# Carton palletizing arm

**Who needs it**
- Small dairies and juice fillers still stack cartons by hand. They want one machine that serves two pallets without a fence.
- Dealers install and repair it, so their fitters must be able to change a joint on site with hand tools.

**What it is**
- A six-axis collaborative robot arm with a vacuum gripper, on a cabinet pedestal.

**Targets**
- 500 a year.
- Payload: 20 kg at the gripper's face, on top of the gripper's own weight.
- Cartons from 250 × 180 mm, up to 10 kg each, at 10 a minute, placed within 5 mm.
- Carton tops from 400 to 1,600 mm above the floor. The middle of the grip goes up to 1,400 mm from the machine's turning axis.
- Mass: 450 kg at most.
- Making cost: €16,000 at most, for a dealer price near €32,000.

**Site**
- Two 1,200 × 1,000 mm pallets, one on each side, 700 mm apart.
- Under the conveyor in front, a space 1,500 mm wide and 250 mm high is free, up to 1,100 mm ahead of the turning axis.
- Supply: 230 V, 2,650 W at most; air at 5 bar.
- Splashes and dust: IP54 for the arm.

**Safety and standards**
- ISO 10218-1 and ISO/TS 15066.
- A trapped person must be freed with the mains off.
- Tool face to ISO 9409-1-50-4-M6, so dealers can fit other grippers.

**Shop and suppliers**
- We machine, weld, fold sheet, print, paint, assemble and test. Suppliers forge, cast, mould plastic and rubber, extrude, cut gears, convert sheet goods and build electronics.

## Design

## What two pallets ask of the arm

The gripper hangs down at work. Its face comes out 411 mm below the wrist's pitch axis, so that axis works from 811 to 2,011 mm above the floor. I put the shoulder at 1,750 mm, with an upper arm of 820 and a forearm of 870.

- At 400 mm, the lowest carton top: √(1,690² − 939²) = 1,405 mm. With the joints' sideways offset of 184, that is 1,417 from the turning axis.
- A shoulder near the middle, at 1,490 mm, would reach 1,558 there. But its housing sweeps about 400 from the turning axis and would hang down to 1,360, beside cartons that begin at 350. At 1,750 it hangs down to 1,620, above the highest carton.
- A shoulder at 1,000 mm would reach only 1,367 at the top layer.

The worst hold is the arm stretched out with the gripper level and the cartons' centre 100 beyond its face. The payload alone asks 20 kg × 9.81 × 2.20 m = 432 N m at the shoulder. With arm and tool I estimate 985 N m there, 465 at the elbow and 135 at the wrist, still to be tested.

## Choices that fix the layout

| Choice | Taken | Set aside, and why |
|---|---|---|
| Height | Fixed column | Lift column: the fixed one covers every layer, and a lift adds cost |
| Base | T-shape: 1,300 wide under the conveyor, 480 between the pallets | Rectangle 1,300 wide: the pallets stand 700 apart |
| Holding down | Floor anchors | Ballast: doubling the holding moment adds about 460 kg |
| Forearm roll | At the elbow | At the wrist: a third housing beside the stack. The price is about 11 kg at the elbow |
| Joint sizes | Three, each used twice | One: each large joint at the wrist, 23 kg instead of 4, adds about 320 N m at the shoulder. Six: twice the tooling for half the quantity |
| Housings | Sand cast | Milled: the large one starts as a 30 kg block, against the cost aim |

## Six joints from three modules

Each joint stacks a strain wave reducer, frameless motor, spring-applied brake and two encoders round a hollow shaft. Ratios follow from speed: 120°/s × 120 is the large motor's 2,400 rpm. The smaller joints turn at 180°/s.

Torques at the joint, in N m; motors at 73% gear efficiency:

| Axis | Needs | Gear: average limit / peak | Motor: lasting / peak | Brake |
|---|---|---|---|---|
| J1 base | 700 | 1,057 / 1,404 | 964 / 1,489 | 1,680 |
| J2 shoulder | 985 | 1,057 / 1,404 | 964 / 1,489 | 1,680 |
| J3 elbow | 465 | 586 / 802 | 403 / 657 | 600 |
| J4 roll | about 150 | 586 / 802 | 403 / 657 | 600 |
| J5 pitch | 135 | 140 / 229 | 146 / 292 | 160 |
| J6 flange | 26 | 140 / 229 | 146 / 292 | 160 |

J1 needs its torque to bring about 100 kg m², the arm with its load at 1.4 m, to full speed in 0.3 s. J6 needs its 26 N m with the gripper level and a single 10 kg carton on a pad at the end of its slots, 0.27 m off the axis. At the shoulder, the medium gear's average limit of 586 N m would not do. Standing still, J2 and J3 need 985 / 120 = 8.2 and 465 / 120 = 3.9 N m from motors that give 11 and 4.6 lasting. Lifting at full stretch draws on their peak.

J1's crossed roller bearing also takes the shoulder's 985 N m as tilt, and 1,400 at J2's peak. The reducer's supplier has to confirm that.

## Tubes and couplings

The upper arm is a 110 × 4 mm aluminium tube. At J2's peak, its turned and drilled end sees 1,400 N m / 30,700 mm³ = 46 MPa. The 95 × 3 forearm sees about 38 MPa at J3's peak. The alloy yields at about 240 MPa; fatigue at the screw holes has still to be worked out. With the gripper hanging at 1.4 m, 20 kg bends the upper tube by 0.8 to 1 mm at the gripper.

Plugs enter sockets and are held by 8 or 12 radial screws under a stretchable band. A pin in a slot lets each coupling fit one way only. A fitter reaches these screws from outside.

## Gripping cartons that vary

Two pads carry a pair of cartons per trip, which leaves 12 s a trip. They slide along slots in the carrier to suit the carton. Each pad has 35 cells of Ø28 in foam, with a ball valve over each that shuts when its cell is uncovered. A 250 × 180 carton under the middle of a pad covers 5 × 3 cells: 15 × 616 mm² × 55 kPa = 508 N, against 98 N of weight. The 55 kPa is still to be tested.

An ejector in each pad makes the vacuum from the 5 bar supply, so only thin air tubes run along the arm.

## Column and base

The column is 180 × 180 × 8 steel. At 1,400 N m its top tilts 0.00034 rad, or 0.47 mm at 1.4 m. A 120 × 120 × 6 tube would give 2.1 mm, over two fifths of the placing allowance before joints and arm take their share.

With its weight taken at the column, the machine resists tipping with 464 kg × 9.81 × 0.405 m = 1,840 N m. That is too close to J2's 1,400 N m peak, hence the anchors.

## Materials and processes at 500 a year

| Pieces | Material | Process and what it asks |
|---|---|---|
| Joint housings | A356 | Sand cast: cores form the crossing cavities; three ends are milled |
| Joint caps | PC-ABS | Injection moulded: 1° draft, 2.8 mm wall |
| Motor cases, flanges, arm fittings, foot | 6061; output flanges 7075 | Turned: seats share one axis |
| Rotor shafts | C45 | Turned |
| Arm tubes | 6061 | Sawn from drawn tube, ends machined for a bond |
| Pad bodies, suction plates | 6061 | Milled from plate |
| Base and column | S235 | Sawn box section and laser-cut plate, welded; the foot's seat is faced afterwards |
| Cabinet | DC01, 1.9 mm | Laser cut, folded, welded |
| Seals, gaskets, ball screens | Felt, rubber, PET | Die cut |

Reducers, motors, bearings, brakes, encoders, ejectors, controller and air unit are bought.

## Cables inside, air outside

Power and signal harnesses run from board to board through cable bores of 31, 22 and 12 mm. The four air tubes can't follow: two of Ø8 side by side already need 16 mm. They run in a Ø28 hose outside, with a loop behind the foot for J1's travel.

## Building and repairing it

1. Build each motor and reducer as a cartridge, and slide it into its housing from the output end.
2. Weld the base, set the controller in, and lower the finished cabinet over the column.
3. Bolt down the foot, then add joints and tubes outward, plugging the harnesses at each step. Caps go on last.
4. Fit the gripper and hose, then anchor the machine on site.

Two service panels reach the controller and the arm's plug.

## Check against the brief

- **Payload 20 kg:** to be tested. Full stretch exceeds the rated 688, 382 and 87 N m of J2, J3 and J5, though by estimate not their average limits, so long work there costs gear life. J2 stays only 7% under its limit and J5 4%, so arm and gripper have to be weighed before release; if they are heavier than estimated, the gripper must be lightened.
- **Reach 1,400 mm:** met in length, 1,417 at the lowest layer and 1,680 at the top. Missed in one corner of the lowest layer, at the rear of the pallet beside the side service panel. There the upper arm leans 26.4° down and crosses the cabinet's edge 322 mm from the shoulder. Its underside is at 1,750 − 322 × tan 26.4° − 62 = 1,528 mm, and the cabinet is 1,531 high. That corner must be reached with the arm tipped over backward, which puts the shoulder at the cabinet's front. J2's range allows it; whether the hose follows has to be tested. The near row beside the cabinet is to be tested.
- **Pallets 700 mm apart:** met up to 1,550 mm, 610 over the anchor brackets, if the pallets begin no more than 420 mm ahead of the turning axis, where the wide part of the base ends. Missed above that: the hose loop reaches perhaps 500 mm from the turning axis. Stacks that rise past 1,550 must be set back on their near side until the loop keeps inside 350. How to guide so tight a loop has to be worked out, and whether it still gives J1 its travel has to be tested. J2's housing passes 20 mm over the highest cartons.
- **Space in front:** met; 1,310 wide over the plugs, 211 high, 915 ahead.
- **10 cartons a minute:** to be tested at the speed allowed near people, which must first be worked out from the contact limits of ISO/TS 15066. If it is too low for 12 s a trip, a scanner must let the arm run faster while nobody is near. J2's peak at full speed would give 2,930 W at the joint and take about 4,000 with the gear's losses; the drive supply gives 2,160, so fast lifts are slowed.
- **Carton size, 5 mm placing:** to be tested.
- **Mass:** to be weighed. The pieces add up to about 444 kg of the 450 allowed, before cables and hose. If these take more than the 6 kg left, the base must get lighter.
- **230 V, 2,650 W:** to be tested. **Air at 5 bar:** to be tested; the ejectors are rated at 4 bar, which leaves 1 bar for regulator, valves and tubes. Ejectors rated at 5 would leave nothing for them.
- **IP54:** to be tested on the arm. Missed on the cabinet, which only keeps fingers out: with 230 V inside and splashes about, it must be sealed to IP54 too, fans and inlet included. Seals for the service panels, the screw holes and the joint with the deck have to be worked out; its cooling then has to be tested.
- **ISO 10218-1, ISO/TS 15066:** to be tested. Travel limits lie in the controller; there are no hard stops. So the controller is bought with a safety-rated monitor, which watches each joint's position and cuts the drives early enough for it to stop within its limit. That may make the controller dearer.
- **Freeing a person:** a standby supply opens one chosen brake while a button is held; to be tested. With the shoulder's or elbow's brake open the arm sinks, slowed by its shorted motor, and at full stretch it takes about 450 N at the cartons to hold it with the shoulder's open, or 340 N with the elbow's, and more to lift it against the motor. How helpers do that has to be worked out.
- **Tool face:** met in pattern and nominal sizes; the fits of spigot and recess are still to be checked against the standard. The locating pin is pressed into our gripper's stem and slides into the face; pressed into the face, it would stand out and ask every other gripper for a hole. It is relieved, so that the spigot alone centres the gripper.
- **Joint change by hand tools:** to be tested. Couplings, caps and plugs need nothing more, but the arm beyond the joint has to be held up meanwhile. Each dealer gets a stand for that. At J1 it carries all six joints, 2 × (23 + 11 + 4) = 76 kg, and about 20 kg of tubes, fittings and gripper, so it is rated for 150 kg.
- **500 a year:** the processes suit it.
- **Cost:** not costed; a full costing against the €16,000 is due before release. Shared modules, cast housings and the fixed column serve it.

The model that follows still lacks the tighter hose loop and the sealed cabinet. I won't release it without them.

design.py (build123d, millimetres) builds the pieces and their assembly, and ends with product, the parts list, where each made piece names the folder of its shop programs. Its other words: bodies: what moves as one, the first standing still; joins: how the copies of a body hold; joints: a tree, each at 0 in the pose drawn; couples: gears, screws, belts and cables; cables: drawn only; order: each copy with the way it comes from, and how far; show: about six seconds of the product at work; yearly: how many are made in a year; spec: the ratings, loads, sizes and flows of such a product; drives: what moves each axis; tools: tool points with their payload; unit: two parts of one bought reducer or screw; tolerances: datums, sizes and fits that matter, by piece. Part 1 of 5:

FILE: design.py
"""Six-axis collaborative palletizing robot with a twin foam vacuum tool, on its cabinet pedestal."""
from collections import namedtuple
from functools import cache
from math import cos, degrees, radians, sin, sqrt, tan

from build123d import *


# ---------------------------------------------------------------- the arm and its pose
FOOT_TO_SHOULDER = 218
UPPER_ARM = 820
FOREARM = 870
SWING = 15  # base, clockwise from the pedestal's front
RISE = 29  # upper arm above level
DROP = 23  # forearm below level

# ---------------------------------------------------------------- fasteners and fits
PITCH = {2: 0.4, 2.5: 0.45, 3: 0.5, 4: 0.7, 5: 0.8, 6: 1, 8: 1.25, 12: 1.75, 16: 2, 20: 1.5}
CLEARANCE = {2.5: 2.9, 3: 3.4, 4: 4.5, 5: 5.5, 6: 6.6, 8: 9, 12: 13.5}
CAP_HEAD = {2.5: (4.5, 2), 3: (5.5, 2.5), 4: (7, 3), 5: (8.5, 4), 6: (10, 5), 8: (13, 6), 12: (18, 10)}  # ISO 4762: head, key
SUNK_KEY = {3: 2, 4: 2.5, 5: 3, 6: 4}  # ISO 10642
SUNK_HEAD = 2.24  # ISO 10642: head over thread diameter
SUNK_BELOW = 0.3  # a countersunk head lies this far under the face
PILOT_PLAY, PLUG_PLAY = 0.04, 0.1
BOND_PLAY, SLIP_PLAY = 0.06, 0.02
TUBE_PRESS, BEARING_PRESS = 0.05, 0.02
SOFT_PRESS = 0.4  # rubber in a hole
CLINCH_HOLE = 5.4  # for an M4 clinch nut
WASHER, ANCHOR_WASHER = (6.4, 12, 1.6), (13, 24, 2.5)  # ISO 7089 M6 and M12
LOCK_WASHER = (6.4, 11, 0.7)  # DIN 6798 A M6, its teeth drawn flat
DRILL_POINT = 140
LEAD_IN, EDGE_BREAK = 0.5, 0.5
SHEET_BREAK = 0.3  # on the cut edges of the cabinet's sheets

# ---------------------------------------------------------------- joint modules
# A module's z runs along its axis toward the output, x along its branch; the axes meet at the origin.
SEAL_GAP = 2.5  # between a housing and the next link
FELT = 4
BAND_T, BAND_STRETCH = 2, 1
BAND_GAP = 0.5
BRANCH_LESS = 0.6  # the branch is this much slimmer than the barrel
LEDGE = 6  # behind a socket; it stands in by the module's ledge, which is also the socket's machining stock
CAST_FILLET = 3
PILOT = 2.5  # the reducer's output stands this deep in the output flange
HUB_PILOT = 3  # the reducer's input stands this deep in the rotor shaft
CUP_WALL, CUP_BOSS, CUP_ROOM, MESH_GAP, SEAL_LIP = 1, 4, 3, 0.2, 0.45  # within a reducer, whose teeth, rollers and seals aren't drawn
MAGNET_OVER = 2
AIR_GAP = 0.6
CASE_SPIGOT = 2
BEARING_BALLS = 18
WAVE_WASHER = 1
GROMMET_WALL = 0.75
PLATE_T, REGISTER_H = 4, 1.5  # the encoder plate, and the spigots that centre it and the brake
DISC_Z, DISC_T, DISC_PLAY, BRAKE_HUB_L, SPLINES, SPLINE_W = 3.5, 3, 0.1, 11, 12, 3  # the brake's disc floats on its hub
TRACK_B, RING_HUB_B, RING_HUB_WALL, RING_SCREW = 4, 5, 4.5, (2, 4)  # an encoder ring, and the set screw in its hub
RING_B = TRACK_B + RING_HUB_B
READER_GAP, READER_STOP = 0.4, 2.5  # from a ring to its reader, and to the collar that the reader's foot lies against
READER = (9, 12, 22, 16)  # encoder reader: depth, width, length of its foot, screw spacing
READER_FOOT = 3
STANDOFF = 20
BOARD_T = 1.6
GRIP_BORES = {"Large harness grip": 10.2, "Forearm harness grip": 5.6, "Small harness grip": 5.6, "Tool lead grip": 3.6}  # on bundles of 10.8, 6.1, 6.1 and 4
GRIP_LIP, GRIP_LIP_T, GRIP_NECK_D, GRIP_NECK_H, GRIP_BEAD = 0.8, 1.5, 14, 4, 1  # a lip on each side of the board, and a neck for the tie
GRIP_TIE, GRIP_TIE_HEAD = (2.5, 1), (3.5, 4.5, 3.5)
CLOCK_PIN, CLOCK_PIN_Z, CLOCK_PIN_IN, CLOCK_SLOT = (4, 10), 4, 6.5, 7  # a pin in each plug runs in a slot of its socket
CAP_GASKET, CAP_GASKET_FITTED = 2, 1.5
HEAT_BLOCK, HEAT_BLOCK_X, HEAT_BLOCK_SCREWS, GAP_PAD = (25, 50, 17), -48, ((-7, 17), (-7, -17)), 4  # under the transistors
CAP_WALL, CAP_DRAFT = 2.8, 1
CAP_FILLET = CAP_WALL / 2  # inside, where a boss meets wall and roof
CAP_PANEL, CAP_GROOVES, CAP_GROOVE_W, CAP_GROOVE_PITCH, CAP_GROOVE_ANGLE = 0.5, 4, 4, 8, 72
LUG_L = 10
BRAKE_ANGLE, READER_ANGLES, MOUNT_ANGLE = 0, (60, 300), 45
LEAD_ANGLE, LEAD_SPREAD, LEAD_WALL = 180, 18, 2  # a sleeved hole for each phase

GearSet = namedtuple("GearSet", "size ratio rated average peak od width pitch_d length hub boss bore")
Reducer = namedtuple("Reducer", "od flange pcd n m depth out_z stub bore out_d out_pcd out_n out_m in_d in_pcd in_m grams")
Motor = namedtuple("Motor", "od stack tall gap_d bore rim slots poles torque peak rpm grams")
Brake = namedtuple("Brake", "od length pcd m screw torque grams")
Bearing = namedtuple("Bearing", "bore od width grams")
Board = namedtuple("Board", "name r stretch hole mount sockets risers plug_h pitch wire pegs", defaults=[()])


class Module:
    """The sizes of one joint module, and the heights along its axis that follow from them."""

    def __init__(self, **sizes):
        self.__dict__.update(sizes)
        gear, motor = self.gear, self.motor
        self.neck_r = self.r - BAND_T
        self.socket_r = self.neck_r - self.neck_wall
        self.room_r = self.r - self.wall
        self.branch = self.shoulder + self.neck
        self.mouth = self.face + SEAL_GAP
        self.offset = self.mouth + self.branch
        self.z_gear = self.mouth + PILOT - gear.out_z
        self.z_seat = self.z_gear - self.case_flange
        self.z_input = self.z_gear - gear.depth - gear.stub
        self.cup_face = self.cup.length - gear.depth  # these three from the reducer's flange
        self.spline_rear = self.cup.hub - gear.depth
        self.spline_front = self.spline_rear + self.cup.width
        self.z_rotor = self.z_input - HUB_PILOT
        self.z_stack = self.z_rotor - MAGNET_OVER - motor.stack
        self.z_bearing = self.z_stack - motor.tall - 3
        self.z_case = self.z_bearing - CASE_SPIGOT
        self.z_brake = self.z_case - self.rear_flange
        self.z_plate = self.z_brake - self.brake.length
        self.z_deck = self.z_plate - PLATE_T
        self.z_motor_ring = self.z_plate - 1
        self.z_shaft_end = self.z_motor_ring - RING_B
        self.z_output_ring = self.z_shaft_end - 1.5
        self.z_board = self.z_deck - STANDOFF
        self.case_bore = motor.od - 2 * motor.rim + 2
        self.case_pcd = (self.case_d + self.case_bore) / 2
        self.tube_top = self.mouth + PILOT + self.web
        self.motor_ring_bore, self.output_ring_bore = self.bearing.bore - 2, self.tube_bearing.bore - 1
        self.cap_l = self.rear - self.seam - CAP_GASKET_FITTED


# Sockets on the boards, and where the leads of motor (phase by phase) and brake pass the edge, as (x, y) on the component side
# plug_h: how high a power plug stands; pitch: of its contacts; wire: the thickness of the wire in each, 4 mm2 or 1 mm2
LARGE_BOARD = Board("Large", 62, 22, 38, 57, {"inner": (-1, -50), "outer": (30, 2), "inner signal": (6, -27), "outer signal": (31, -15), "wrist": (14, -36),
                                              "motor": (-74, 0), "brake": (-72, -22), "encoder": (22, 47)},
                    {"motor": [[(-80, 37), (-73, 42)], [(-93, 20), (-92, -15)], [(-80, -37), (-73, -42)]], "brake": (-52, -58)}, 23, 5.7, 4,
                    pegs=[p for side in (1, -1) for p in ((-1 + side * 8, -53.2), (33.2, 2 + side * 8), (-77.2, side * 10.9))])
SMALL_BOARD = Board("Small", 37, 20, 18, 31, {"inner": (-11.5, -30), "outer": (15.5, 5), "inner signal": (0, -29), "outer signal": (15.5, -6),
                                              "motor": (-45, 0), "brake": (-45, -14), "encoder": (10.5, 26)},
                    {"motor": [[(-60, 11)], [(-62, 0)], [(-60, -11)]], "brake": (-56, -22)}, 17.5, 3, 2)

# The catalogue's high-torque strain wave cup sets: torque as rated at 2000 rpm, on average at most and at a repeated peak; the circular spline's rim, width and
# pitch circle; length over all, and of the input hub; the cup's boss and its bore, which the cable tube passes
CUP_50 = GearSet(50, 120, 688, 1057, 1404, 170, 22, 127, 64, 7, 80, 40)
CUP_40 = GearSet(40, 120, 382, 586, 802, 135, 17, 101.6, 53, 7.4, 64, 32)
CUP_25 = GearSet(25, 160, 87, 140, 229, 85, 10, 63.5, 37, 5.2, 40, 20)

# Each set is bought in a sealed unit that is no wider than its circular spline, but for the flange; flange, input end and output pattern are ordered to drawing.
# Barrel, bulge, branch and cap are the outside
LARGE = Module(
    name="Large", r=103, bulge=26, face=104, step=78, seam=106, rear=146, shoulder=106, neck=22, edge=11,
    wall=5, neck_wall=6, ledge=2.5, ring=15, register=175, rim=20, web=10, coupling=(12, 6, 16), cap_m=4, cap_inset=9, speed=120, peak=1400,
    cup=CUP_50, gear=Reducer(195, 16, 184, 24, 6, 62, 32, 6, 52, 142, 122, 16, 8, 70, 61, 4, (6900, 3500, 1400)),
    gear_screw=35, output_screw=20, case_flange=5, case_d=156, rear_flange=10, rear_screws=(6, 4, 20),
    motor=Motor(142, 32, 7, 110, 95, 3, 24, 28, 11, 17, 2400, (1050, 760, 620)), collar=101, hub=20, hub_screw=25,
    bearing=Bearing(50, 65, 7, 51), tube_bearing=Bearing(35, 44, 5, 15), shaft_bore=42, tube=(38, 31), press=0.07, ring_d=62, heat_block=True,
    brake=Brake(110, 28, 98, 4, 40, 14, (1300, 110, 30)), board=LARGE_BOARD, riser=88, lead=8.5)
MEDIUM = Module(
    name="Medium", r=82, bulge=22, face=85, step=66, seam=84, rear=118, shoulder=86, neck=22, edge=9,
    wall=4.5, neck_wall=5.5, ledge=4, ring=12, register=140, rim=17, web=8, coupling=(12, 5, 14), cap_m=4, cap_inset=9, speed=180, peak=650,
    cup=CUP_40, gear=Reducer(154, 11, 147, 24, 4, 43, 25, 5, 36, 104, 88, 16, 6, 60, 52, 4, (3300, 1000, 750)),
    gear_screw=25, output_screw=16, case_flange=4, case_d=128, rear_flange=9, rear_screws=(4, 4, 16),
    motor=Motor(115, 22, 6, 87, 72, 2.8, 24, 28, 4.6, 7.5, 3600, (490, 390, 320)), collar=78, hub=15, hub_screw=20,
    bearing=Bearing(40, 52, 7, 33), tube_bearing=Bearing(25, 32, 4, 7), shaft_bore=30, tube=(28, 22), press=0.06, ring_d=52, heat_block=True,
    brake=Brake(80, 20, 71, 3, 30, 5, (450, 50, 24)), board=LARGE_BOARD, riser=71, lead=8.5)
# The wrist's barrel is just wide enough for the screws round its reducer
SMALL = Module(
    name="Small", r=54, bulge=18, face=68, step=65, seam=55, rear=90, shoulder=58, neck=16, edge=7,
    wall=3.5, neck_wall=4.5, ledge=4, ring=10, register=89, rim=14, web=6, coupling=(8, 4, 12), cap_m=3, cap_inset=8, speed=180, peak=180,
    cup=CUP_25, gear=Reducer(100, 8, 94.5, 16, 3, 29.5, 19, 4, 21, 62, 52, 16, 4, 40, 34, 3, (950, 310, 190)),
    gear_screw=20, output_screw=12, case_flange=3, case_d=77.6, rear_flange=8, rear_screws=(4, 2.5, 14),
    motor=Motor(70, 18, 5, 51, 40, 2, 18, 20, 1.25, 2.5, 4800, (160, 110, 112)), collar=46, hub=12, hub_screw=16,
    bearing=Bearing(25, 37, 7, 22), tube_bearing=Bearing(15, 21, 4, 4), shaft_bore=19, tube=(17, 12), press=0.04, ring_d=34, heat_block=False,
    brake=Brake(54, 15, 47, 3, 25, 1, (150, 12, 14)), board=SMALL_BOARD, riser=44.5, lead=2.5)
MODULES = [LARGE, LARGE, MEDIUM, MEDIUM, SMALL, SMALL]
GRIPS = 3 * ["Large harness grip"] + ["Forearm harness grip", "Small harness grip", "Tool lead grip"]

# ---------------------------------------------------------------- foot, arm tubes and tool flange
FOOT_D, FOOT_T, FOOT_PCD, FOOT_BOLTS, FOOT_BOLT_M = 260, 32, 232, 8, 12
FOOT_DOWEL, FOOT_PIN_ANGLE = (8, 24), 135  # a round dowel, and a relieved pin so far round from it
PIN_SLOT_L, PIN_SLOT_W, PIN_SLOT_DEPTH, PIN_SLOT_BAND = 10, 8.06, 14, 0.025  # the pin stands in a slot under the foot, which points at the dowel
COVER_D, COVER_T, COVER_SUNK, COVER_PCD, COVER_SCREW = 207, 3.04, 7.5, 196, (4, 10)  # closes the foot and carries the base socket
BASE_SOCKET_M, BASE_SOCKET_IN, BASE_PLUG_L = 25, 14, 75
UPPER_TUBE_D, UPPER_TUBE_WALL = 110, 4
FOREARM_TUBE_D, FOREARM_TUBE_WALL = 95, 3
TUBE_SKIM, TUBE_PLAY = 0.5, 0.2  # turned off a tube's diameter for its seats, and their play for the bond
SLEEVE_WALL = 5
UPPER_ROOT = (8, 82, 26, 66)  # flange thickness, radius and height of the step, length
UPPER_END = (7, 68, 16, 66)
FOREARM_ROOT = (6, 67, 20, 66)
FOREARM_END = (12, 40)  # collar, spigot
TUBE_SEAT = 40  # a tube's length in its sleeve
TUBE_SCREWS, TUBE_SCREW_M, TUBE_SCREW_L = 4, 3, 8  # they back up the bond
FLANGE_STEPS = ((SMALL.r, 30), (46, 44), (38, 53.5))  # radius, and how far it reaches
FLANGE_L = 60
FLANGE_ROOM = (40, 40)  # radius, depth
ISO_SPIGOT, ISO_RECESS, ISO_RECESS_DEPTH, ISO_PCD, ISO_M, ISO_PIN = 63, 31.5, 7, 50, 6, 6  # ISO 9409-1-50-4-M6
ISO_PIN_L, ISO_PIN_OUT = 10, 4
PORT_Z = 23  # M8 tool socket

# ---------------------------------------------------------------- vacuum tool
STEM_D, STEM_L, STEM_BORE, STEM_FLANGE_T, STEM_SPIGOT = 38, 200, 20, 8, 4
STEM_HEAD_D, STEM_FOOT_D, STEM_FOOT_PCD, STEM_DOWEL_PCD = 64, 86, 68, 72
CARRIER = (96, 640, 10)
CARRIER_POCKET, CARRIER_POCKET_Y = (44, 256, 7), 178  # in its underside
CUTTER_R = 8
GASKET, GASKET_FITTED = 1, 0.8
CARRIER_SLOT_X, CARRIER_SLOT = 32, (100, 300)
PAD = (350, 240, 31)
PAD_Y, PAD_CORNER, PAD_SCREW_Y, PAD_SCREW_INSET = 195, 4, 30, 8
PAD_WALL, PAD_WEB, PAD_ROOF, PAD_LAND, PAD_POCKET_R = 4, 3, 3, 15, 12
PAD_BAY_Y = (-58, 58)  # the ejector's bay
PAD_LANDS_X = ((-98, -72), (-39, -25), (25, 39), (77, 135))  # across that bay, for ports and screws
DRIVE_PORT, SIDE_PORT_Y = (-86, 0), 50  # of the two side ports, the outer takes the blow-off tube and the inner is plugged, for a gauge
G_QUARTER, G_EIGHTH = (13.16, 1.337, 11.8), (9.73, 0.907, 8.8)  # G1/4 and G1/8: major diameter, pitch, tap drill
SIDE_PORT_DEPTH, GAUGE_PLUG_L = 8, 6
EXHAUST, EXHAUST_D = (106, 0), 16
EJECTOR = (236, 82, 14)
EJECTOR_AT, EJECTOR_SCREWS, EJECTOR_INLETS_X = (12, 0), ((-78, -24), (100, 24)), (-22, 22, 66)
BLOW_OFF_D = 1.5  # this jet under each side port passes 80 l/min, which leaves through the open valves at under 1 kPa
PORT_RING, EXHAUST_RING, RING_CORD, RING_GROOVE = 14, 18, 1.5, 1.2  # O-rings between ejector and pad
PLATE_H, PLATE_FLOOR, PLATE_RIM, PLATE_RIB = 10, 2, 14, 10
GASKET_STRIP, FOAM_KEY_D = 8, 9.5  # under the long webs; the way through the foam to each plate screw
SUCTION_GRID, SUCTION_PITCH, CELL_D = (7, 5), 44, 28
BALL_D, VALVE_D, VALVE_DEPTH, SEAT_D = 5, 6, 6, 3  # a check valve over each cell
BLEED_D, BLEED_X = 0.5, 8  # beside it; it empties a cell that is covered after its ball has shut
SCREEN_T, SCREEN_SLOT_W, SCREEN_SLOT_X = 0.5, 2.5, (-3, BLEED_X)  # keeps the balls in
PAD_WEBS_X = (-110, 0, 110)  # a screw stands wherever a web meets the wall
FOAM_T = 28
SILENCER, SILENCER_AT, SILENCER_WALL, SILENCER_ROOF, LINING = (54, 90, 18), (106, 10), 8, 4, 5
HOSE_D, AIR_TUBE_D, BLOW_OFF_TUBE_D = 28, 8, 6
AIR_FITTING, BLOW_OFF_FITTING, TUBE_STOP = (G_QUARTER, 7, AIR_TUBE_D, 16, 21), (G_EIGHTH, 6, BLOW_OFF_TUBE_D, 13, 19), 2.5  # thread, its length, tube, hexagon, height
STRAP_T, STRAP_W, STRAP_Z = 2, 34, (-58, -108)
TIE_W, TIE_T, TIE_OFFSET = 3.6, 1.2, 7
CLAMP_W, CLAMP_T, HOLDER_W, HOLDER_D, TONGUE, TONGUE_LIP = 20, 1, 16, 42, (8, 1.2), 2
# hose clamps: place along the link, turn of the bolt, turn of the holder, its reach, its swivel
UPPER_CLAMPS, UPPER_HOLDER = (225, 630), (90, 90, 100, 0)
ROOT_CLAMP, ROOT_HOLDER = 205, (90, 184, 120, -30)
WRIST_CLAMP, WRIST_HOLDER = 705, (90, 97, 90, 0)

# ---------------------------------------------------------------- pedestal
LEVELLER_H, LEVELLER_BASE = 37, 100
BRACKET_X, BRACKET_BOLTS, BRACKET_BOLT_UP, BRACKET_BOLT = 572, 108, 22, (12, 25)  # on the front beam: place, spacing, height over the beam's middle
BRACKET, BRACKET_T, BRACKET_R, BRACKET_SLOT, BRACKET_Y = (150, 115, 185), 6.35, 8, (116, 162), 585  # the anchor brackets, and their place on the rails
ANCHOR_OUT, ANCHOR_SPACING, ANCHOR_HOLE = 88, 100, 14  # for the site's M12 floor anchors
FOOT_PLATE_W, FOOT_PLATE_T = 100, 15.88
FRONT_FEET, REAR_FEET = (340, 120), (480, 430)  # length of the plate, spacing of its two feet
BEAM_W, BEAM_H, BEAM_WALL, BEAM_R = 100, 150, 5, 10
BASE_W, BASE_FRONT, BASE_REAR, SPINE_W = 1300, -800, 790, 480
RAIL_X = 140  # the rails, and the front beams, lie twice this apart
CROSS_Y, FRONT_FEET_X, WELD_VENT = (-90, 90, 720), 580, 6
DECK_T = 7.94
COLUMN_W, COLUMN_WALL, COLUMN_R, COLUMN_L = 180, 8, 16, 1303  # holds J2's housing above the highest cartons
HAND_HOLE, HAND_HOLE_R, HAND_HOLE_Z = (90, 130), 12, 1195  # to the base plug
ARM_CABLE_D, CLIP_Z, CLIP_SCREW_Y, CLIP_T = 12, 860, 18, 1
TOP_PLATE_D, TOP_PLATE_T, TOP_PLATE_HOLE = 270, 18, 60
TOP_PLATE_STOCK, TOP_PLATE_MIDDLE, SEAT_FLATNESS = 19.05, 180, 0.05  # the foot's seat is faced all round this middle
HOOD_GAP, COLLAR_W, COLLAR_T = 5, 25, 2  # round the top plate, and the rubber that closes it
CABINET_W, CABINET_H, CABINET_FRONT, CABINET_REAR = 430, 1320, -270, 740
SLOPE_Y, SLOPE_Z, SKIRT, CABINET_LIP = 480, 1050, 50, 36
SHEET_T, BEND_R = 1.9, 3
OPENING, DOOR_LAP, OPENING_Z, SIDE_OPENING_AT = (320, 540), 24, 410, (-70, 990)  # service openings in the back and the right side
KEYHOLE_D, KEYHOLE_LIFT, HANDLE, HANDLE_Y = 9, 12, (120, 40, 12), -100  # a service panel hangs on its two top screws
VENT, VENT_CUT, VENT_SCREWS, VENT_AT, LOUVRES = 150, 124, 136, (250, 1198), 10
LAMP_AT, LAMP_D, LAMP_HOLE = (-134, 390), 58, 22.5
BOX, BOX_AT, BOX_SCREWS = (112, 70, 68), (100, -170), 80
ELBOW_AT, ELBOW_HOLE, ELBOW_H = (-30, -190), 33, 36
GUIDE_AT, GUIDE_TURN, GUIDE_HOLE = (-40, 210), 70, 16.5  # the swivelling hose guide behind the foot
GUIDE_M, GUIDE_STUD_L, GUIDE_HEX, GUIDE_HEX_H, GUIDE_NECK_D = 16, 12, 24, 8, 16
LOOP_RUN, LOOP_R, LOOP_BEND, LOOP_STEPS = 190, 110, 165, 3  # the hose's service loop behind that guide
AIR_UNIT_AT, AIR_UNIT_SCREWS = (52, 660), 150  # across and up the front
AIR_OUTLET, VALVE_PLUG, BUNDLE_D = (40, 0), (66, -24), 20  # behind the air unit
PANEL, PANEL_CUT, PANEL_SCREWS = (280, 210), (250, 180), (266, 196)  # touch panel on the slope
CONTROLS_Y, CONTROLS_X = 146, {"main switch": -140, "joint selector": -70, "brake release": -20, "reset": 40, "panel stop": 140}  # below the touch panel
BLOCK_L, BUTTON_L = 60, 32  # behind the slope
LINE_SOCKETS_X, LINE_SOCKETS_Z, LINE_SOCKET_M = (-25, 10, 100), 60, 16  # guards, conveyor and pallet sensors, pendant
CONTROLLER, CONTROLLER_Y, CONTROLLER_SCREW_Y, CONTROLLER_SOCKET_Z = (250, 330, 280), 500, 130, 180
MAINS_AT = (-120, 70)
EARTH_AT = ((-RAIL_X, 700), (RAIL_X, 715), (RAIL_X, 690), (RAIL_X, 260), (-RAIL_X, 725))  # on the deck: from the inlet, to the cabinet, to each service panel, to the controller
CONTROLLER_STUD = (-90, 190)  # across and up the back of its case
BACK_STUD, PANEL_STUD, STUD_L, LUG_T = (60, 90), (20, 230), 12, 1  # across and up the back

BEAM_Z = LEVELLER_H + FOOT_PLATE_T
DECK_Z = BEAM_Z + BEAM_H + DECK_T
MOUNT_Z = DECK_Z + COLUMN_L + TOP_PLATE_T
CROSS_L = 2 * RAIL_X - BEAM_W
BEAM_Y = (BASE_FRONT + BEAM_W / 2, BASE_FRONT + BEAM_W / 2 + 2 * RAIL_X)
RAIL_FRONT = BEAM_Y[1] + BEAM_W / 2
RAIL_L = BASE_REAR - RAIL_FRONT
HOOD_W = CABINET_W - 2 * SHEET_T
UPPER_TUBE_FROM = LARGE.branch + UPPER_ROOT[3] - TUBE_SEAT
UPPER_TUBE_L = UPPER_ARM - UPPER_TUBE_FROM - (MEDIUM.branch + UPPER_END[3] - TUBE_SEAT)
FOREARM_TUBE_FROM = MEDIUM.mouth + MEDIUM.neck + FOREARM_ROOT[3] - TUBE_SEAT
FOREARM_TUBE_L = FOREARM - FOREARM_TUBE_FROM - SMALL.branch - FOREARM_END[0]
HOSE_X = -(STEM_D + HOSE_D) / 2 - 0.5

UP, DOWN = (Align.CENTER, Align.CENTER, Align.MIN), (Align.CENTER, Align.CENTER, Align.MAX)
FLIP = Rot(180, 0, 0)

# ================================================================ features
# A pattern of holes. Each place lies on the face, with its z pointing out of it.
# kind: "clear", "blind" (ending in the drill's point), "sunk", "reamed", "tapped" (blind, depth of thread) or "tapped through"
Holes = namedtuple("Holes", "places kind d depth pitch", defaults=[None])


def circle(pcd, count, z, start=0, under=False):
    """Places on a bolt circle at height z, on an upper or an under face."""
    return [Rot(0, 0, start + 360 * k / count) * Pos(pcd / 2, 0, z) * (FLIP if under else Pos()) for k in range(count)]


def around(r, count, z, start=None):
    """Places round a cylinder of radius r, pointing outward."""
    start = 180 / count if start is None else start
    return [Rot(0, 0, start + 360 * k / count) * Pos(r, 0, z) * Rot(0, 90, 0) for k in range(count)]


def spots(points, z, under=False):
    return [Pos(x, y, z) * (FLIP if under else Pos()) for x, y in points]


def corners(a, b, at=(0, 0)):
    return [(at[0] + i * a / 2, at[1] + k * b / 2) for i, k in ((1, 1), (-1, 1), (-1, -1), (1, -1))]


def tap_drill(holes):
    pipe = {major: size for major, _, size in (G_QUARTER, G_EIGHTH)}
    return pipe.get(holes.d) or round(holes.d - (holes.pitch or PITCH[holes.d]) + 0.001, 1 if holes.d > 3 else 2)


def drilled_depth(holes):
    return holes.depth + 3 * (holes.pitch or PITCH[holes.d]) if holes.kind == "tapped" else holes.depth


def sink_d(m):
    return SUNK_HEAD * m + 2 * SUNK_BELOW


def drill(*patterns):
    over = 0.2
    for holes in patterns:
        with Locations(*[p * Pos(0, 0, over) for p in holes.places]):
            d = CLEARANCE[holes.d] if holes.kind == "sunk" else holes.d
            Cylinder(d / 2, holes.depth + over, align=DOWN, mode=Mode.SUBTRACT)
            if holes.kind == "tapped":
                Cylinder(tap_drill(holes) / 2, drilled_depth(holes) + over, align=DOWN, mode=Mode.SUBTRACT)
            if holes.kind == "blind":
                with Locations((0, 0, -holes.depth - over)):
                    Cone(0, d / 2, d / 2 / tan(radians(DRILL_POINT / 2)), align=DOWN, mode=Mode.SUBTRACT)
            if holes.kind == "sunk":
                Cone(d / 2, sink_d(holes.d) / 2 + over, (sink_d(holes.d) - d) / 2 + over, align=DOWN, mode=Mode.SUBTRACT)


def break_edges(plate, width=EDGE_BREAK):
    """Chamfers every edge that the top and the underside of a flat piece have so far."""
    faces = plate.faces().filter_by(Plane.XY).sort_by(Axis.Z)
    chamfer(faces[0].edges() + faces[-1].edges(), width)


def chamfered(profile):
    """The corners of a turned section. A third number on a point is its chamfer."""
    points = []
    for before, corner, after in zip(profile[-1:] + profile[:-1], profile, profile[1:] + profile[:1]):
        here = Vector(*corner[:2])
        if len(corner) == 2:
            points.append(corner)
        else:
            points += [tuple(here + (Vector(*other[:2]) - here).normalized() * corner[2])[:2] for other in (before, after)]
    return points


def section(profile):
    """Half section of a round piece, from (radius, height) points."""
    with BuildSketch(Plane.XZ) as sketch:
        Polygon(*chamfered(profile), align=None)
    return sketch.sketch


def turned(profile, *patterns):
    with BuildPart() as piece:
        revolve(section(profile), axis=Axis.Z)
        drill(*patterns)
    return piece.part


def sleeve(od, bore, low, high, edge=0):
    ends = [(bore / 2, low), (od / 2, low), (od / 2, high), (bore / 2, high)]
    return [(*p, edge) for p in ends] if edge else ends


def egg(r, stretch, z=0):
    """The section of a housing: a circle drawn out away from the branch."""
    with BuildSketch(Plane.XY.offset(z)) as sketch:
        with Locations((-stretch / 2, 0)):
            SlotCenterToCenter(stretch, 2 * r) if stretch else Circle(r)
    return sketch.sketch


# ================================================================ joint module: made pieces
def socket_frame(j):
    """At the mouth of a housing's branch, with z pointing into it."""
    return Pos(j.branch, 0, 0) * Rot(0, -90, 0)


def socket_holes(j, frame=Pos()):
    count, m, _ = j.coupling
    return Holes([frame * p for p in around(j.neck_r, count, j.neck / 2)], "sunk", m, j.neck_wall + 1)


def plug_holes(j, z):
    count, m, length = j.coupling
    return Holes(around(j.socket_r - PLUG_PLAY / 2, count, z), "tapped", m, length + SUNK_BELOW - j.neck_wall + 2)


def clock_hole(j, z):
    return Holes(around(j.socket_r - PLUG_PLAY / 2, 1, z, 0), "reamed", CLOCK_PIN[0], CLOCK_PIN_IN)


def clock_slot(j, frame=Pos()):
    """Through the neck of a socket, open at its mouth."""
    with Locations(frame * Pos(j.socket_r - 1, 0, 0)):
        Box(j.neck_wall + 2, CLOCK_PIN[0] + SLIP_PLAY, CLOCK_SLOT, align=(Align.MIN, Align.CENTER, Align.MIN), mode=Mode.SUBTRACT)


def socketed(j, profile, *patterns):
    """A turned piece with a socket at z = 0."""
    with BuildPart() as piece:
        revolve(section(profile), axis=Axis.Z)
        drill(*patterns)
        clock_slot(j)
    return piece.part


def cap_screws(j):
    """Where the cap's four screws stand, with the way to the wall beside each."""
    return [Pos(-j.bulge * (90 < a < 270), 0, 0) * Rot(0, 0, a) * Pos(j.r - j.cap_inset, 0, 0) for a in (45, 135, 225, 315)]


def housing_holes(j):
    return (Holes(circle(j.gear.pcd, j.gear.n, j.z_seat), "tapped through", j.gear.m, j.ring),
            Holes([Pos(0, 0, -j.seam) * p * FLIP for p in cap_screws(j)], "tapped through", j.cap_m, LUG_L),
            socket_holes(j, socket_frame(j)))


def housing_skin(j, stock=0):
    """Barrel, bulge and branch as one solid; stock lengthens the three ends for machining."""
    with BuildPart() as skin:
        extrude(egg(j.r, j.bulge, -j.seam - stock), amount=j.seam + stock + j.step)
        top = skin.faces().sort_by(Axis.Z)[-1]
        chamfer(top.edges(), j.bulge + 2, j.bulge * 0.3, reference=top)
        fillet(skin.edges().filter_by(Plane.XY).group_by(Axis.Z)[-2], j.bulge * 0.3)
        Cylinder(j.r, j.face + stock, align=UP)
        with BuildSketch(Plane.YZ):
            Circle(j.r - BRANCH_LESS)
        extrude(amount=j.branch + stock)
    return skin.part


def housing_room(j, stock=0, past=1):
    """The inside of a housing; stock narrows the seats, and past runs it out of the three ends."""
    ring_rear = j.z_seat - j.ring
    with BuildPart() as barrel:
        extrude(egg(j.room_r, j.bulge, -j.seam - past), amount=j.seam + past + ring_rear)
        fillet(barrel.faces().sort_by(Axis.Z)[-1].edges(), CAST_FILLET)
    with BuildPart() as room:
        with BuildSketch(Plane.YZ):
            Circle(j.room_r - BRANCH_LESS)
        extrude(amount=j.shoulder - LEDGE)
        with Locations((0, 0, ring_rear)):  # the reducer's seat bridges the branch
            Cylinder(j.room_r, j.ring + stock, align=UP, mode=Mode.SUBTRACT)
        add(barrel.part)
        bore, wide = j.register / 2 - stock, j.room_r - stock
        revolve(section([(0, ring_rear), (bore, ring_rear), (bore, j.z_seat + stock), (wide, j.z_seat + stock), (wide, j.face + past), (0, j.face + past)]), axis=Axis.Z)
        with BuildSketch(Plane.YZ.offset(j.shoulder - LEDGE - 1)):
            Circle(j.socket_r - j.ledge)
        extrude(amount=LEDGE + 1 + j.neck + past)
        with BuildSketch(Plane.XY.offset(-j.seam - stock)) as lugs:
            with Locations(*cap_screws(j)):
                Circle(j.cap_m + 2)
                Rectangle(j.cap_inset - 2, 2 * j.cap_m + 4, align=(Align.MIN, Align.CENTER))
        extrude(lugs.sketch, amount=LUG_L + stock, mode=Mode.SUBTRACT)
    return room.part


def make_housing(j):
    with BuildPart() as housing:
        add(housing_skin(j))
        add(housing_room(j), mode=Mode.SUBTRACT)
        with BuildSketch(Plane.YZ.offset(j.shoulder)):  # the neck under the band, and the socket in it
            Circle(j.r)
            Circle(j.neck_r, mode=Mode.SUBTRACT)
            Circle(j.socket_r)
        extrude(amount=j.neck, mode=Mode.SUBTRACT)
        with Locations(socket_frame(j)):
            Cone(j.socket_r + LEAD_IN, j.socket_r, LEAD_IN, align=UP, mode=Mode.SUBTRACT)
        with Locations((0, 0, j.z_seat)):
            Cone(j.register / 2, j.register / 2 + LEAD_IN, LEAD_IN, align=DOWN, mode=Mode.SUBTRACT)
        drill(*housing_holes(j))
        clock_slot(j, socket_frame(j))
    return housing.part


def well_r(j):
    return CAP_HEAD[j.cap_m][0] / 2 + 0.5


def cap_skin(j):
    """The cap as one solid, rim on z = 0, with its screw wells, sunk panel and edge grooves."""
    lean = j.cap_l * tan(radians(CAP_DRAFT))
    with BuildPart() as skin:
        extrude(egg(j.r, j.bulge), amount=j.cap_l, taper=CAP_DRAFT)
        fillet(skin.faces().sort_by(Axis.Z)[-1].edges(), j.edge)
        extrude(egg(j.r - j.cap_inset - well_r(j) - 4, j.bulge, j.cap_l - CAP_PANEL), amount=CAP_PANEL, mode=Mode.SUBTRACT)
        with Locations(*[Pos(0, 0, CAP_WALL) * p for p in cap_screws(j)]):
            Cone(well_r(j), well_r(j) + lean * 0.6, j.cap_l, align=UP, mode=Mode.SUBTRACT)
            Cylinder(CLEARANCE[j.cap_m] / 2, CAP_WALL, align=DOWN, mode=Mode.SUBTRACT)
        crown = j.edge * (sqrt(2) - 1) + 0.9
        apart = degrees(CAP_GROOVE_PITCH / j.r)
        turns = [side * (CAP_GROOVE_ANGLE + (k - (CAP_GROOVES - 1) / 2) * apart) for side in (1, -1) for k in range(CAP_GROOVES)]
        with Locations(*[Rot(0, 0, turn - 90) * Pos(0, j.r - lean, j.cap_l) * Rot(-45, 0, 0) * Pos(0, 0, -crown) for turn in turns]):
            Wedge(CAP_GROOVE_W, j.edge, 3 * j.edge, -1.5, 0, CAP_GROOVE_W + 1.5, 3 * j.edge, rotation=(90, 0, 0), align=(Align.CENTER, Align.MIN, Align.CENTER), mode=Mode.SUBTRACT)
    return skin.part


def cap_room(j):
    lean = j.cap_l * tan(radians(CAP_DRAFT))
    with BuildPart() as room:
        extrude(egg(j.r - CAP_WALL, j.bulge), amount=j.cap_l - CAP_WALL, taper=CAP_DRAFT)
        fillet(room.faces().sort_by(Axis.Z)[-1].edges(), j.edge - CAP_WALL)
        boss = well_r(j) + 2
        for place in cap_screws(j):  # a boss round each well, joined to the wall
            ends = []
            for z, r in ((0, boss), (j.cap_l, boss + lean * 0.7)):
                with BuildSketch(Plane(place).offset(z)) as end:
                    with Locations((j.cap_inset, 0)):
                        SlotCenterToCenter(2 * j.cap_inset, 2 * r)
                ends.append(end.sketch)
            loft(ends, mode=Mode.SUBTRACT)
            fillet(room.edges(Select.NEW), CAP_FILLET)
    return room.part


def make_cap(j):
    with BuildPart() as cap:
        add(cap_skin(j))
        add(cap_room(j), mode=Mode.SUBTRACT)
    return cap.part


def make_cap_gasket(j):
    with BuildPart() as gasket:
        with BuildSketch():
            add(egg(j.r - 0.2, j.bulge))
            add(egg(j.room_r, j.bulge), mode=Mode.SUBTRACT)
            with Locations(*cap_screws(j)):
                Circle(j.cap_m + 2)
                Rectangle(j.cap_inset - 2, 2 * j.cap_m + 4, align=(Align.MIN, Align.CENTER))
                Circle(CLEARANCE[j.cap_m] / 2, mode=Mode.SUBTRACT)
        extrude(amount=CAP_GASKET)
    return gasket.part


def motor_case_profile(j):
    gear, motor = j.gear, j.motor
    gear_end, register_end = j.z_gear - gear.depth - 1, j.z_seat - j.ring
    register, stator = (j.register - PLUG_PLAY) / 2, (motor.od + BOND_PLAY) / 2
    outside = [(gear.od / 2, j.z_gear, LEAD_IN), (gear.od / 2, j.z_seat), (register, j.z_seat), (register, register_end)]
    if j.case_d / 2 < register - 1:
        outside += [(register - 0.2, register_end - 1), (register - 0.2, gear_end - 5, 1), (j.case_d / 2, gear_end - 5)]
    else:
        outside += [(j.case_d / 2, register_end - 1)]
    inside = [(j.case_bore / 2, j.z_case, LEAD_IN), (j.case_bore / 2, j.z_stack), (stator, j.z_stack), (stator, gear_end, LEAD_IN)]
    seat = (j.cup.od + PILOT_PLAY) / 2
    return outside + [(j.case_d / 2, j.z_case, 0.3)] + inside + [(seat, gear_end), (seat, j.z_gear, LEAD_IN)]


def rear_screws(j, z):
    return circle(j.case_pcd, j.rear_screws[0], z, 180 / j.rear_screws[0], under=True)


def motor_case_holes(j):
    _, m, length = j.rear_screws
    return (Holes(circle(j.gear.pcd, j.gear.n, j.z_gear), "clear", CLEARANCE[j.gear.m], j.case_flange),
            Holes(rear_screws(j, j.z_case), "tapped", m, length - j.rear_flange + 1))


def make_motor_case(j):
    return turned(motor_case_profile(j), *motor_case_holes(j))


def lead_holes(j):
    """The phases leave the motor one by one, each through a sleeve of its own."""
    d = j.lead + 2 * GROMMET_WALL
    places = [p for k in (1, 0, -1) for p in circle(j.case_bore - d - 2 * LEAD_WALL, 1, j.z_brake, LEAD_ANGLE + k * LEAD_SPREAD, under=True)]
    return Holes(places, "clear", d, j.rear_flange + CASE_SPIGOT)


def rear_flange_profile(j):
    """A spigot on each face: one in the motor case, one in the brake."""
    outer, spigot, floor = j.bearing.od / 2, (j.case_bore - PILOT_PLAY) / 2, j.z_bearing - j.bearing.width - WAVE_WASHER
    seat, back = outer + SLIP_PLAY / 2, j.z_brake - REGISTER_H
    return [(seat, j.z_bearing, LEAD_IN), (spigot, j.z_bearing, LEAD_IN), (spigot, j.z_case), (j.case_d / 2, j.z_case), (j.case_d / 2, j.z_brake, 0.3),
            (outer, j.z_brake), (outer, back, 0.3), (seat - 2.2, back), (seat - 2.2, floor), (seat, floor)]


def rear_flange_holes(j):
    return (Holes(rear_screws(j, j.z_brake), "clear", CLEARANCE[j.rear_screws[1]], j.rear_flange),
            Holes(circle(j.brake.pcd, 3, j.z_brake, BRAKE_ANGLE, under=True), "tapped through", j.brake.m, j.rear_flange + CASE_SPIGOT), lead_holes(j))


def make_rear_flange(j):
    return turned(rear_flange_profile(j), *rear_flange_holes(j))


def rotor_shaft_profile(j):
    """Magnet ring, rear bearing, brake hub and encoder ring each stop on a shoulder; the cable tube's bearing sits in its end."""
    journal, end, floor = j.bearing.bore / 2, j.z_shaft_end, j.z_shaft_end + j.tube_bearing.width
    pilot, seat, pocket = (j.gear.in_d + SLIP_PLAY) / 2, (j.motor.bore - BOND_PLAY) / 2, (j.tube_bearing.od - BEARING_PRESS) / 2
    hub, ring = journal - 0.5 + j.press / 2, (j.motor_ring_bore - SLIP_PLAY) / 2
    front, web, stop = j.z_input + HUB_PILOT, j.z_input - j.hub, j.z_brake - 1
    return [(pilot, front, LEAD_IN), (j.collar / 2, front, 0.3), (j.collar / 2, j.z_rotor), (seat, j.z_rotor), (seat, web, LEAD_IN),
            (journal + 1.3, web), (journal + 1.3, j.z_bearing), (journal + 0.005, j.z_bearing), (journal + 0.005, stop),
            (hub, stop), (hub, j.z_motor_ring), (ring, j.z_motor_ring), (ring, end, 0.3),
            (pocket, end, 0.3), (pocket, floor), (j.shaft_bore / 2, floor), (j.shaft_bore / 2, j.z_input), (pilot, j.z_input)]


def rotor_shaft_holes(j):
    return (Holes(circle(j.gear.in_pcd, 6, j.z_input), "clear", CLEARANCE[j.gear.in_m], j.hub),)


def make_rotor_shaft(j):
    return turned(rotor_shaft_profile(j), *rotor_shaft_holes(j))


def cable_tube_profile(j):
    """Pressed into the output flange up to a shoulder; at the rear, the journal for its bearing and the seat of the output encoder's ring."""
    (od, bore), bearing = j.tube, j.tube_bearing
    seat, journal, ring = (bearing.bore + TUBE_PRESS) / 2, (bearing.bore - SLIP_PLAY) / 2, (j.output_ring_bore - SLIP_PLAY) / 2
    front, rear, end = j.mouth + PILOT, j.z_shaft_end + bearing.width + 1, j.z_output_ring - RING_B
    return [(bore / 2, j.tube_top), (seat, j.tube_top, LEAD_IN), (seat, front), (od / 2, front), (od / 2, rear), (journal, rear),
            (journal, j.z_output_ring), (ring, j.z_output_ring), (ring, end, 0.3), (bore / 2, end)]


def make_cable_tube(j):
    return turned(cable_tube_profile(j))


def output_flange_profile(j):
    plug, pilot, tube = j.socket_r - PLUG_PLAY / 2, (j.gear.out_d + PILOT_PLAY) / 2, j.tube_bearing.bore / 2
    dish, floor = j.socket_r - j.rim, PILOT + j.web
    return [(pilot, 0, LEAD_IN), (plug, 0, 0.3), (plug, j.neck, LEAD_IN), (dish, j.neck, LEAD_IN), (dish, floor), (tube, floor, LEAD_IN), (tube, PILOT, 0.3), (pilot, PILOT)]


def output_flange_holes(j):
    return (Holes(circle(j.gear.out_pcd, j.gear.out_n, PILOT + j.web), "clear", CLEARANCE[j.gear.out_m], j.web), plug_holes(j, j.neck / 2), clock_hole(j, CLOCK_PIN_Z))


def make_output_flange(j):
    return turned(output_flange_profile(j), *output_flange_holes(j))


def reader_frame(j, angle):
    return Rot(0, 0, angle) * Pos(j.ring_d / 2 + READER_GAP, 0, 0)


def reader_screws(j, angle):
    return [reader_frame(j, angle) * Pos(READER[0] / 2 + 1, side * READER[3] / 2, 0) for side in (1, -1)]


def encoder_plate_holes(j):
    return (Holes([Pos(0, 0, PLATE_T) * p for angle in READER_ANGLES for p in reader_screws(j, angle)], "tapped through", 2.5, PLATE_T),
            Holes(circle(2 * j.board.mount, 4, PLATE_T, MOUNT_ANGLE) + [Pos(HEAT_BLOCK_X, 0) * p for p in spots(HEAT_BLOCK_SCREWS, PLATE_T) if j.heat_block], "tapped through", 3, PLATE_T),
            Holes(circle(j.brake.pcd, 3, PLATE_T, BRAKE_ANGLE), "clear", CLEARANCE[j.brake.m], PLATE_T))


def encoder_plate_profile(j):
    """One collar centres it in the brake; the readers are pushed against the other, which sets their gap."""
    bore, collar, rim = j.ring_d / 2 + 0.5, j.ring_d / 2 + READER_STOP, j.board.mount + 5
    return [(bore, -REGISTER_H), (collar, -REGISTER_H, 0.3), (collar, 0), (rim, 0, 0.3), (rim, PLATE_T, 0.3), (collar, PLATE_T), (collar, PLATE_T + REGISTER_H, 0.3), (bore, PLATE_T + REGISTER_H)]


def make_encoder_plate(j):
    return turned(encoder_plate_profile(j), *encoder_plate_holes(j))


def heat_block_holes():
    return (Holes(spots(HEAT_BLOCK_SCREWS, HEAT_BLOCK[2]), "sunk", 3, HEAT_BLOCK[2]),)

def make_heat_block():
    """Leads the bridges' heat from the board, through a gap pad, into the joint's metal."""
    with BuildPart() as block:
        Box(*HEAT_BLOCK, align=UP)
        drill(*heat_block_holes())
    return block.part


def make_dust_seal(j):
    return turned(sleeve(2 * j.neck_r, 2 * j.socket_r - 8, 0, FELT))


def make_band(j):
    return turned(sleeve(2 * j.r, 2 * (j.neck_r - BAND_STRETCH), BAND_GAP - SEAL_GAP, j.neck))


def make_drive_board(board):
    with BuildPart() as pcb:
        with BuildSketch():
            add(egg(board.r, board.stretch))
            Circle(board.hole / 2, mode=Mode.SUBTRACT)
            with PolarLocations(board.mount, 4, MOUNT_ANGLE):
                Circle(1.6, mode=Mode.SUBTRACT)
            for peg in board.pegs:  # of the power sockets
                with Locations(peg):
                    Circle(1.5, mode=Mode.SUBTRACT)
        extrude(amount=BOARD_T)
    return pcb.part


def make_harness_grip(name):
    """One half of the split bush in a board's hole. A tie draws the two shut on the harness, whose twist then stays in the cable tube and off the plugs."""
    bore, seat, neck = GRIP_BORES[name] / 2, (MODULES[GRIPS.index(name)].board.hole + SOFT_PRESS) / 2, GRIP_NECK_D / 2
    lip, face = seat + GRIP_LIP, BOARD_T + GRIP_LIP_T
    bead = face + GRIP_NECK_H
    profile = [(bore, -GRIP_LIP_T, LEAD_IN), (lip, -GRIP_LIP_T, 1), (lip, 0), (seat, 0), (seat, BOARD_T), (lip, BOARD_T), (lip, face), (neck, face), (neck, bead),
               (neck + GRIP_BEAD, bead), (neck + GRIP_BEAD, bead + GRIP_BEAD), (bore, bead + GRIP_BEAD, LEAD_IN)]
    with BuildPart() as half:
        revolve(section(profile), axis=Axis.Z, revolution_arc=180)
    return half.part


# ================================================================ joint module: bought pieces
def make_reducer_case(j):
    """Rear cover, circular spline, the room for the cup, and the output bearing's outer ring with the flange."""
    gear, rim, teeth = j.gear, j.cup.od / 2, j.cup.pitch_d / 2 + MESH_GAP
    top, race, shaft = gear.out_z - PILOT - 1, gear.out_d / 2 + SEAL_LIP, gear.in_d / 2 + SEAL_LIP
    profile = [(shaft, -gear.depth), (rim, -gear.depth, 0.8), (rim, 0), (gear.od / 2, 0), (gear.od / 2, gear.flange), (rim, gear.flange), (rim, top, 0.8),
               (race, top), (race, j.cup_face - 1), (teeth + CUP_ROOM, j.cup_face - 1), (teeth + CUP_ROOM, j.spline_front), (teeth, j.spline_front),
               (teeth, j.spline_rear), (shaft, j.spline_rear)]
    return turned(profile, Holes(circle(gear.pcd, gear.n, gear.flange), "clear", CLEARANCE[gear.m], gear.flange))


def reducer_output_holes(j):
    gear = j.gear
    return Holes(circle(gear.out_pcd, gear.out_n, gear.out_z), "tapped through", gear.out_m, 2 * gear.out_m)


def make_reducer_output(j):
    """The output bearing's inner ring, with the flexspline's cup behind it."""
    gear, bore, boss, teeth = j.gear, j.cup.bore / 2, j.cup.boss / 2, j.cup.pitch_d / 2
    floor, mouth = j.cup_face - CUP_BOSS, j.spline_rear + 1
    profile = [(bore, gear.out_z, LEAD_IN), (gear.out_d / 2, gear.out_z, LEAD_IN), (gear.out_d / 2, j.cup_face), (boss, j.cup_face), (boss, floor + CUP_WALL),
               (teeth, floor + CUP_WALL), (teeth, mouth), (teeth - CUP_WALL, mouth), (teeth - CUP_WALL, floor), (bore, floor)]
    return turned(profile, reducer_output_holes(j))


def reducer_input_holes(j):
    gear = j.gear
    return Holes(circle(gear.in_pcd, 6, -gear.depth - gear.stub, under=True), "tapped through", gear.in_m, j.hub_screw - j.hub + 2)


def make_reducer_input(j):
    """The hollow input shaft, with the wave generator in the cup's mouth."""
    gear, wave = j.gear, j.cup.pitch_d / 2 - CUP_WALL - MESH_GAP
    low, rear, front = -gear.depth - gear.stub, j.spline_rear + 2, j.spline_front - 1
    profile = [(gear.bore / 2, low), (gear.in_d / 2, low, 0.3), (gear.in_d / 2, rear), (wave, rear), (wave, front), (gear.bore / 2, front)]
    return turned(profile, reducer_input_holes(j))


def stator_slots(motor):
    inner, outer = motor.gap_d / 2 + 1.6, motor.od / 2 - motor.rim - 0.5
    widths = [r * radians(180 / motor.slots) for r in (inner, outer)]
    with BuildSketch() as slots:
        with PolarLocations(0, motor.slots):
            Polygon((inner, -widths[0] / 2), (outer, -widths[1] / 2), (outer, widths[1] / 2), (inner, widths[0] / 2), align=None)
    return slots.sketch


def make_stator(j):
    motor = j.motor
    with BuildPart() as stack:
        revolve(section(sleeve(motor.od, motor.gap_d, 0, motor.stack, LEAD_IN)), axis=Axis.Z)
        extrude(stator_slots(motor), amount=motor.stack, mode=Mode.SUBTRACT)
    return stack.part


def make_windings(j):
    motor = j.motor
    with BuildPart() as windings:
        for low in (-motor.tall, motor.stack):
            revolve(section(sleeve(motor.od - 2 * motor.rim, motor.gap_d + 2.6, low, low + motor.tall)), axis=Axis.Z)
        extrude(stator_slots(motor), amount=motor.stack)
    return windings.part


def make_rotor(j):
    motor = j.motor
    outer = motor.gap_d / 2 - AIR_GAP
    with BuildPart() as rotor:
        revolve(section(sleeve(2 * outer, motor.bore, -MAGNET_OVER, motor.stack + MAGNET_OVER, LEAD_IN)), axis=Axis.Z)
        with Locations((0, 0, motor.stack / 2)):
            with PolarLocations(outer, motor.poles):
                Box(outer - motor.bore / 2, 0.5, motor.stack + 2 * MAGNET_OVER, mode=Mode.SUBTRACT)
    return rotor.part


def make_bearing_ring(bearing, inner, pressed):
    """The balls are drawn with the ring that is pressed on its seat; the other ring floats."""
    bore, od, width, _ = bearing
    pitch, ball = (bore + od) / 2, (od - bore) / 4
    sizes = (pitch - 0.6 * ball, bore) if inner else (od, pitch + 0.6 * ball)
    with BuildPart() as ring:
        revolve(section(sleeve(*sizes, 0, width, 0.2)), axis=Axis.Z)
        if pressed:
            with Locations(*circle(pitch, BEARING_BALLS, width / 2, 180 / BEARING_BALLS)):
                Sphere(ball / 2)
        else:
            with Locations((0, 0, width / 2)):
                Torus(pitch / 2, 0.52 * ball, mode=Mode.SUBTRACT)
    return ring.part


def make_wave_washer(j):
    """Drawn flat, at its fitted height"""
    return turned(sleeve(j.bearing.od - 0.4, j.bearing.od - 5, 0, WAVE_WASHER))


def make_brake_body(j):
    """Friction plate, armature and coil, with the disc's room between the first two, and a centring recess in each face."""
    brake, bore = j.brake, j.bearing.bore / 2 + 3
    disc, low, high, sunk = brake.pcd / 2 - brake.m + 0.5, DISC_Z - DISC_PLAY, DISC_Z + DISC_T + DISC_PLAY, REGISTER_H + 0.2
    front, rear = (j.bearing.od + PILOT_PLAY) / 2, (j.ring_d + PILOT_PLAY) / 2 + READER_STOP
    profile = [(bore, sunk), (front, sunk), (front, 0), (brake.od / 2, 0), (brake.od / 2, brake.length, 0.5), (rear, brake.length), (rear, brake.length - sunk),
               (bore, brake.length - sunk), (bore, high), (disc, high), (disc, low), (bore, low)]
    return turned(profile, Holes(circle(brake.pcd, 3, brake.length, BRAKE_ANGLE), "clear", CLEARANCE[brake.m], brake.length))


def spline(j, play=0):
    root = j.bearing.bore / 2 + 1.5
    with BuildSketch() as sketch:
        Circle(root + play)
        with PolarLocations(root, SPLINES):
            Rectangle(2 + 2 * play, SPLINE_W + 2 * play)
    return sketch.sketch


def make_brake_hub(j):
    with BuildPart() as hub:
        with BuildSketch(Plane.XY.offset(1)):
            add(spline(j))
            Circle(j.bearing.bore / 2 - 0.5, mode=Mode.SUBTRACT)
        extrude(amount=BRAKE_HUB_L)
    return hub.part


def make_brake_disc(j):
    with BuildPart() as disc:
        with BuildSketch(Plane.XY.offset(DISC_Z)):
            Circle(j.brake.pcd / 2 - j.brake.m)
            add(spline(j, 0.03), mode=Mode.SUBTRACT)
        extrude(amount=DISC_T)
    return disc.part


def make_grip_tie():
    width, thick = GRIP_TIE
    with BuildPart() as tie:
        revolve(section(sleeve(GRIP_NECK_D + 2 * thick, GRIP_NECK_D, -width / 2, width / 2)), axis=Axis.Z)
        with Locations((-(GRIP_NECK_D + thick + GRIP_TIE_HEAD[0]) / 2, 0)):
            Box(*GRIP_TIE_HEAD)
    return tie.part


def make_lead_sleeve(j):
    return turned(sleeve(j.lead + 2 * GROMMET_WALL + SOFT_PRESS, j.lead, 0, j.rear_flange + CASE_SPIGOT))


def make_gap_pad():
    with BuildPart() as pad:
        Box(*HEAT_BLOCK[:2], GAP_PAD, align=UP)
    return pad.part


def ring_screw_hole(bore):
    return Holes(around(bore / 2 + RING_HUB_WALL, 1, TRACK_B + RING_HUB_B / 2, 180), "tapped through", RING_SCREW[0], RING_HUB_WALL + 0.5)


def make_encoder_ring(j, bore):
    """The magnetic track stands on z = 0, with its hub above it."""
    hub = bore / 2 + RING_HUB_WALL
    return turned([(bore / 2, 0), (j.ring_d / 2, 0), (j.ring_d / 2, TRACK_B), (hub, TRACK_B), (hub, RING_B), (bore / 2, RING_B)], ring_screw_hole(bore))


def make_set_screw(m, length):
    """ISO 4026"""
    with BuildPart() as screw:
        revolve(section([(0, -length), (m / 2, -length, 0.12 * m), (m / 2, 0), (0, 0)]), axis=Axis.Z)
        with BuildSketch():
            RegularPolygon(m / 4, 6, major_radius=False)
        extrude(amount=-m / 2, mode=Mode.SUBTRACT)
    return screw.part


def make_reader(height):
    depth, width, foot, spacing = READER
    with BuildPart() as reader:
        with Locations((depth / 2, 0)):
            Box(depth, width - 2, height, align=UP)
            Box(depth, foot, READER_FOOT, align=UP)
        Box(2 * (READER_STOP - READER_GAP), foot, REGISTER_H + 0.2, align=UP, mode=Mode.SUBTRACT)
        drill(Holes(spots([(depth / 2 + 1, side * spacing / 2) for side in (1, -1)], READER_FOOT), "clear", CLEARANCE[2.5], READER_FOOT))
    return reader.part


def make_standoff():
    with BuildPart() as standoff:
        with BuildSketch():
            RegularPolygon(2.75, 6, major_radius=False)
        extrude(amount=STANDOFF)
        Cylinder(1.5, 6, align=DOWN)
        drill(Holes([Pos(0, 0, STANDOFF)], "tapped through", 3, 6))
    return standoff.part


def make_cap_screw(m, length):
    """ISO 4762"""
    head, key = CAP_HEAD[m]
    with BuildPart() as screw:
        revolve(section([(0, -length), (m / 2, -length, 0.1 * m), (m / 2, 0), (head / 2, 0), (head / 2, m, 0.1 * m), (0, m)]), axis=Axis.Z)
        with BuildSketch(Plane.XY.offset(m)):
            RegularPolygon(key / 2, 6, major_radius=False)
        extrude(amount=-0.55 * m, mode=Mode.SUBTRACT)
    return screw.part


def make_sunk_screw(m, length):
    """ISO 10642"""
    head = SUNK_HEAD * m / 2
    with BuildPart() as screw:
        revolve(section([(0, -length), (m / 2, -length, 0.1 * m), (m / 2, m / 2 - head), (head, 0), (0, 0)]), axis=Axis.Z)
        with BuildSketch():
            RegularPolygon(SUNK_KEY[m] / 2, 6, major_radius=False)
        extrude(amount=-0.44 * m, mode=Mode.SUBTRACT)
    return screw.part


def make_washer(sizes):
    """ISO 7089"""
    bore, od, thick = sizes
    return turned(sleeve(od, bore, 0, thick))


def make_nut(m, across, height):
    with BuildPart() as nut:
        with BuildSketch():
            RegularPolygon(across / 2, 6, major_radius=False)
            Circle(m / 2, mode=Mode.SUBTRACT)
        extrude(amount=height)
    return nut.part


def make_bracket_bolt():
    """ISO 4017 M12"""
    m, length = BRACKET_BOLT
    with BuildPart() as bolt:
        revolve(section([(0, -length), (m / 2, -length, 0.6), (m / 2, 0), (0, 0)]), axis=Axis.Z)
        with BuildSketch():
            RegularPolygon(9, 6, major_radius=False)
        extrude(amount=7.5)
    return bolt.part


def make_clinch_nut():
    """M4; its body stands on z = 0."""
    return turned([(2, -0.9), (CLINCH_HOLE / 2, -0.9), (CLINCH_HOLE / 2, 0), (3.95, 0), (3.95, 2), (2, 2)])


def make_clinch_stud():
    """M6, flush with the sheet's far face on z = 0."""
    return turned([(0, 0), (3, 0), (3, STUD_L, 0.6), (0, STUD_L)])


def make_o_ring(bore):
    with BuildPart() as ring:
        Torus((bore + RING_CORD) / 2, RING_CORD / 2)
    return ring.part


def make_dowel(d, length):
    """ISO 2338"""
    return turned([(0, 0), (d / 2, 0, 0.6), (d / 2, length, 0.6), (0, length)])


def make_relieved_pin(d, length):
    """Its lower half is the shank that is pressed in; its upper half bears only along x."""
    with BuildPart() as pin:
        add(make_dowel(d, length))
        add(make_dowel(d + BEARING_PRESS, length / 2))
        with Locations((0, 0, length / 2)):
            with PolarLocations(0.4 * d, 2, 60):
                Box(d, d, length, align=(Align.MIN, Align.CENTER, Align.MIN), mode=Mode.SUBTRACT)
            with PolarLocations(0.4 * d, 2, 120):
                Box(d, d, length, align=(Align.MIN, Align.CENTER, Align.MIN), mode=Mode.SUBTRACT)
    return pin.part


# ================================================================ foot, arm tubes and tool flange
# A socket's mouth lies on z = 0 and the piece above it; a plug hangs below z = 0.
def socket_profile(j):
    """From the socket's floor round its mouth to the end of the neck."""
    return [(j.socket_r, j.neck), (j.socket_r, 0, LEAD_IN), (j.neck_r, 0), (j.neck_r, j.neck)]


FOOT_H = FOOT_TO_SHOULDER - LARGE.mouth


def foot_profile():
    j, flange, recess, floor = LARGE, FOOT_H - FOOT_T, COVER_D / 2 + 0.5, FOOT_H - COVER_SUNK
    return socket_profile(j) + [(j.r, j.neck), (j.r, flange), (FOOT_D / 2, flange, 2), (FOOT_D / 2, FOOT_H, LEAD_IN),
                                (recess, FOOT_H, LEAD_IN), (recess, floor), (j.socket_r - 3, floor, LEAD_IN), (j.socket_r - 3, j.neck)]
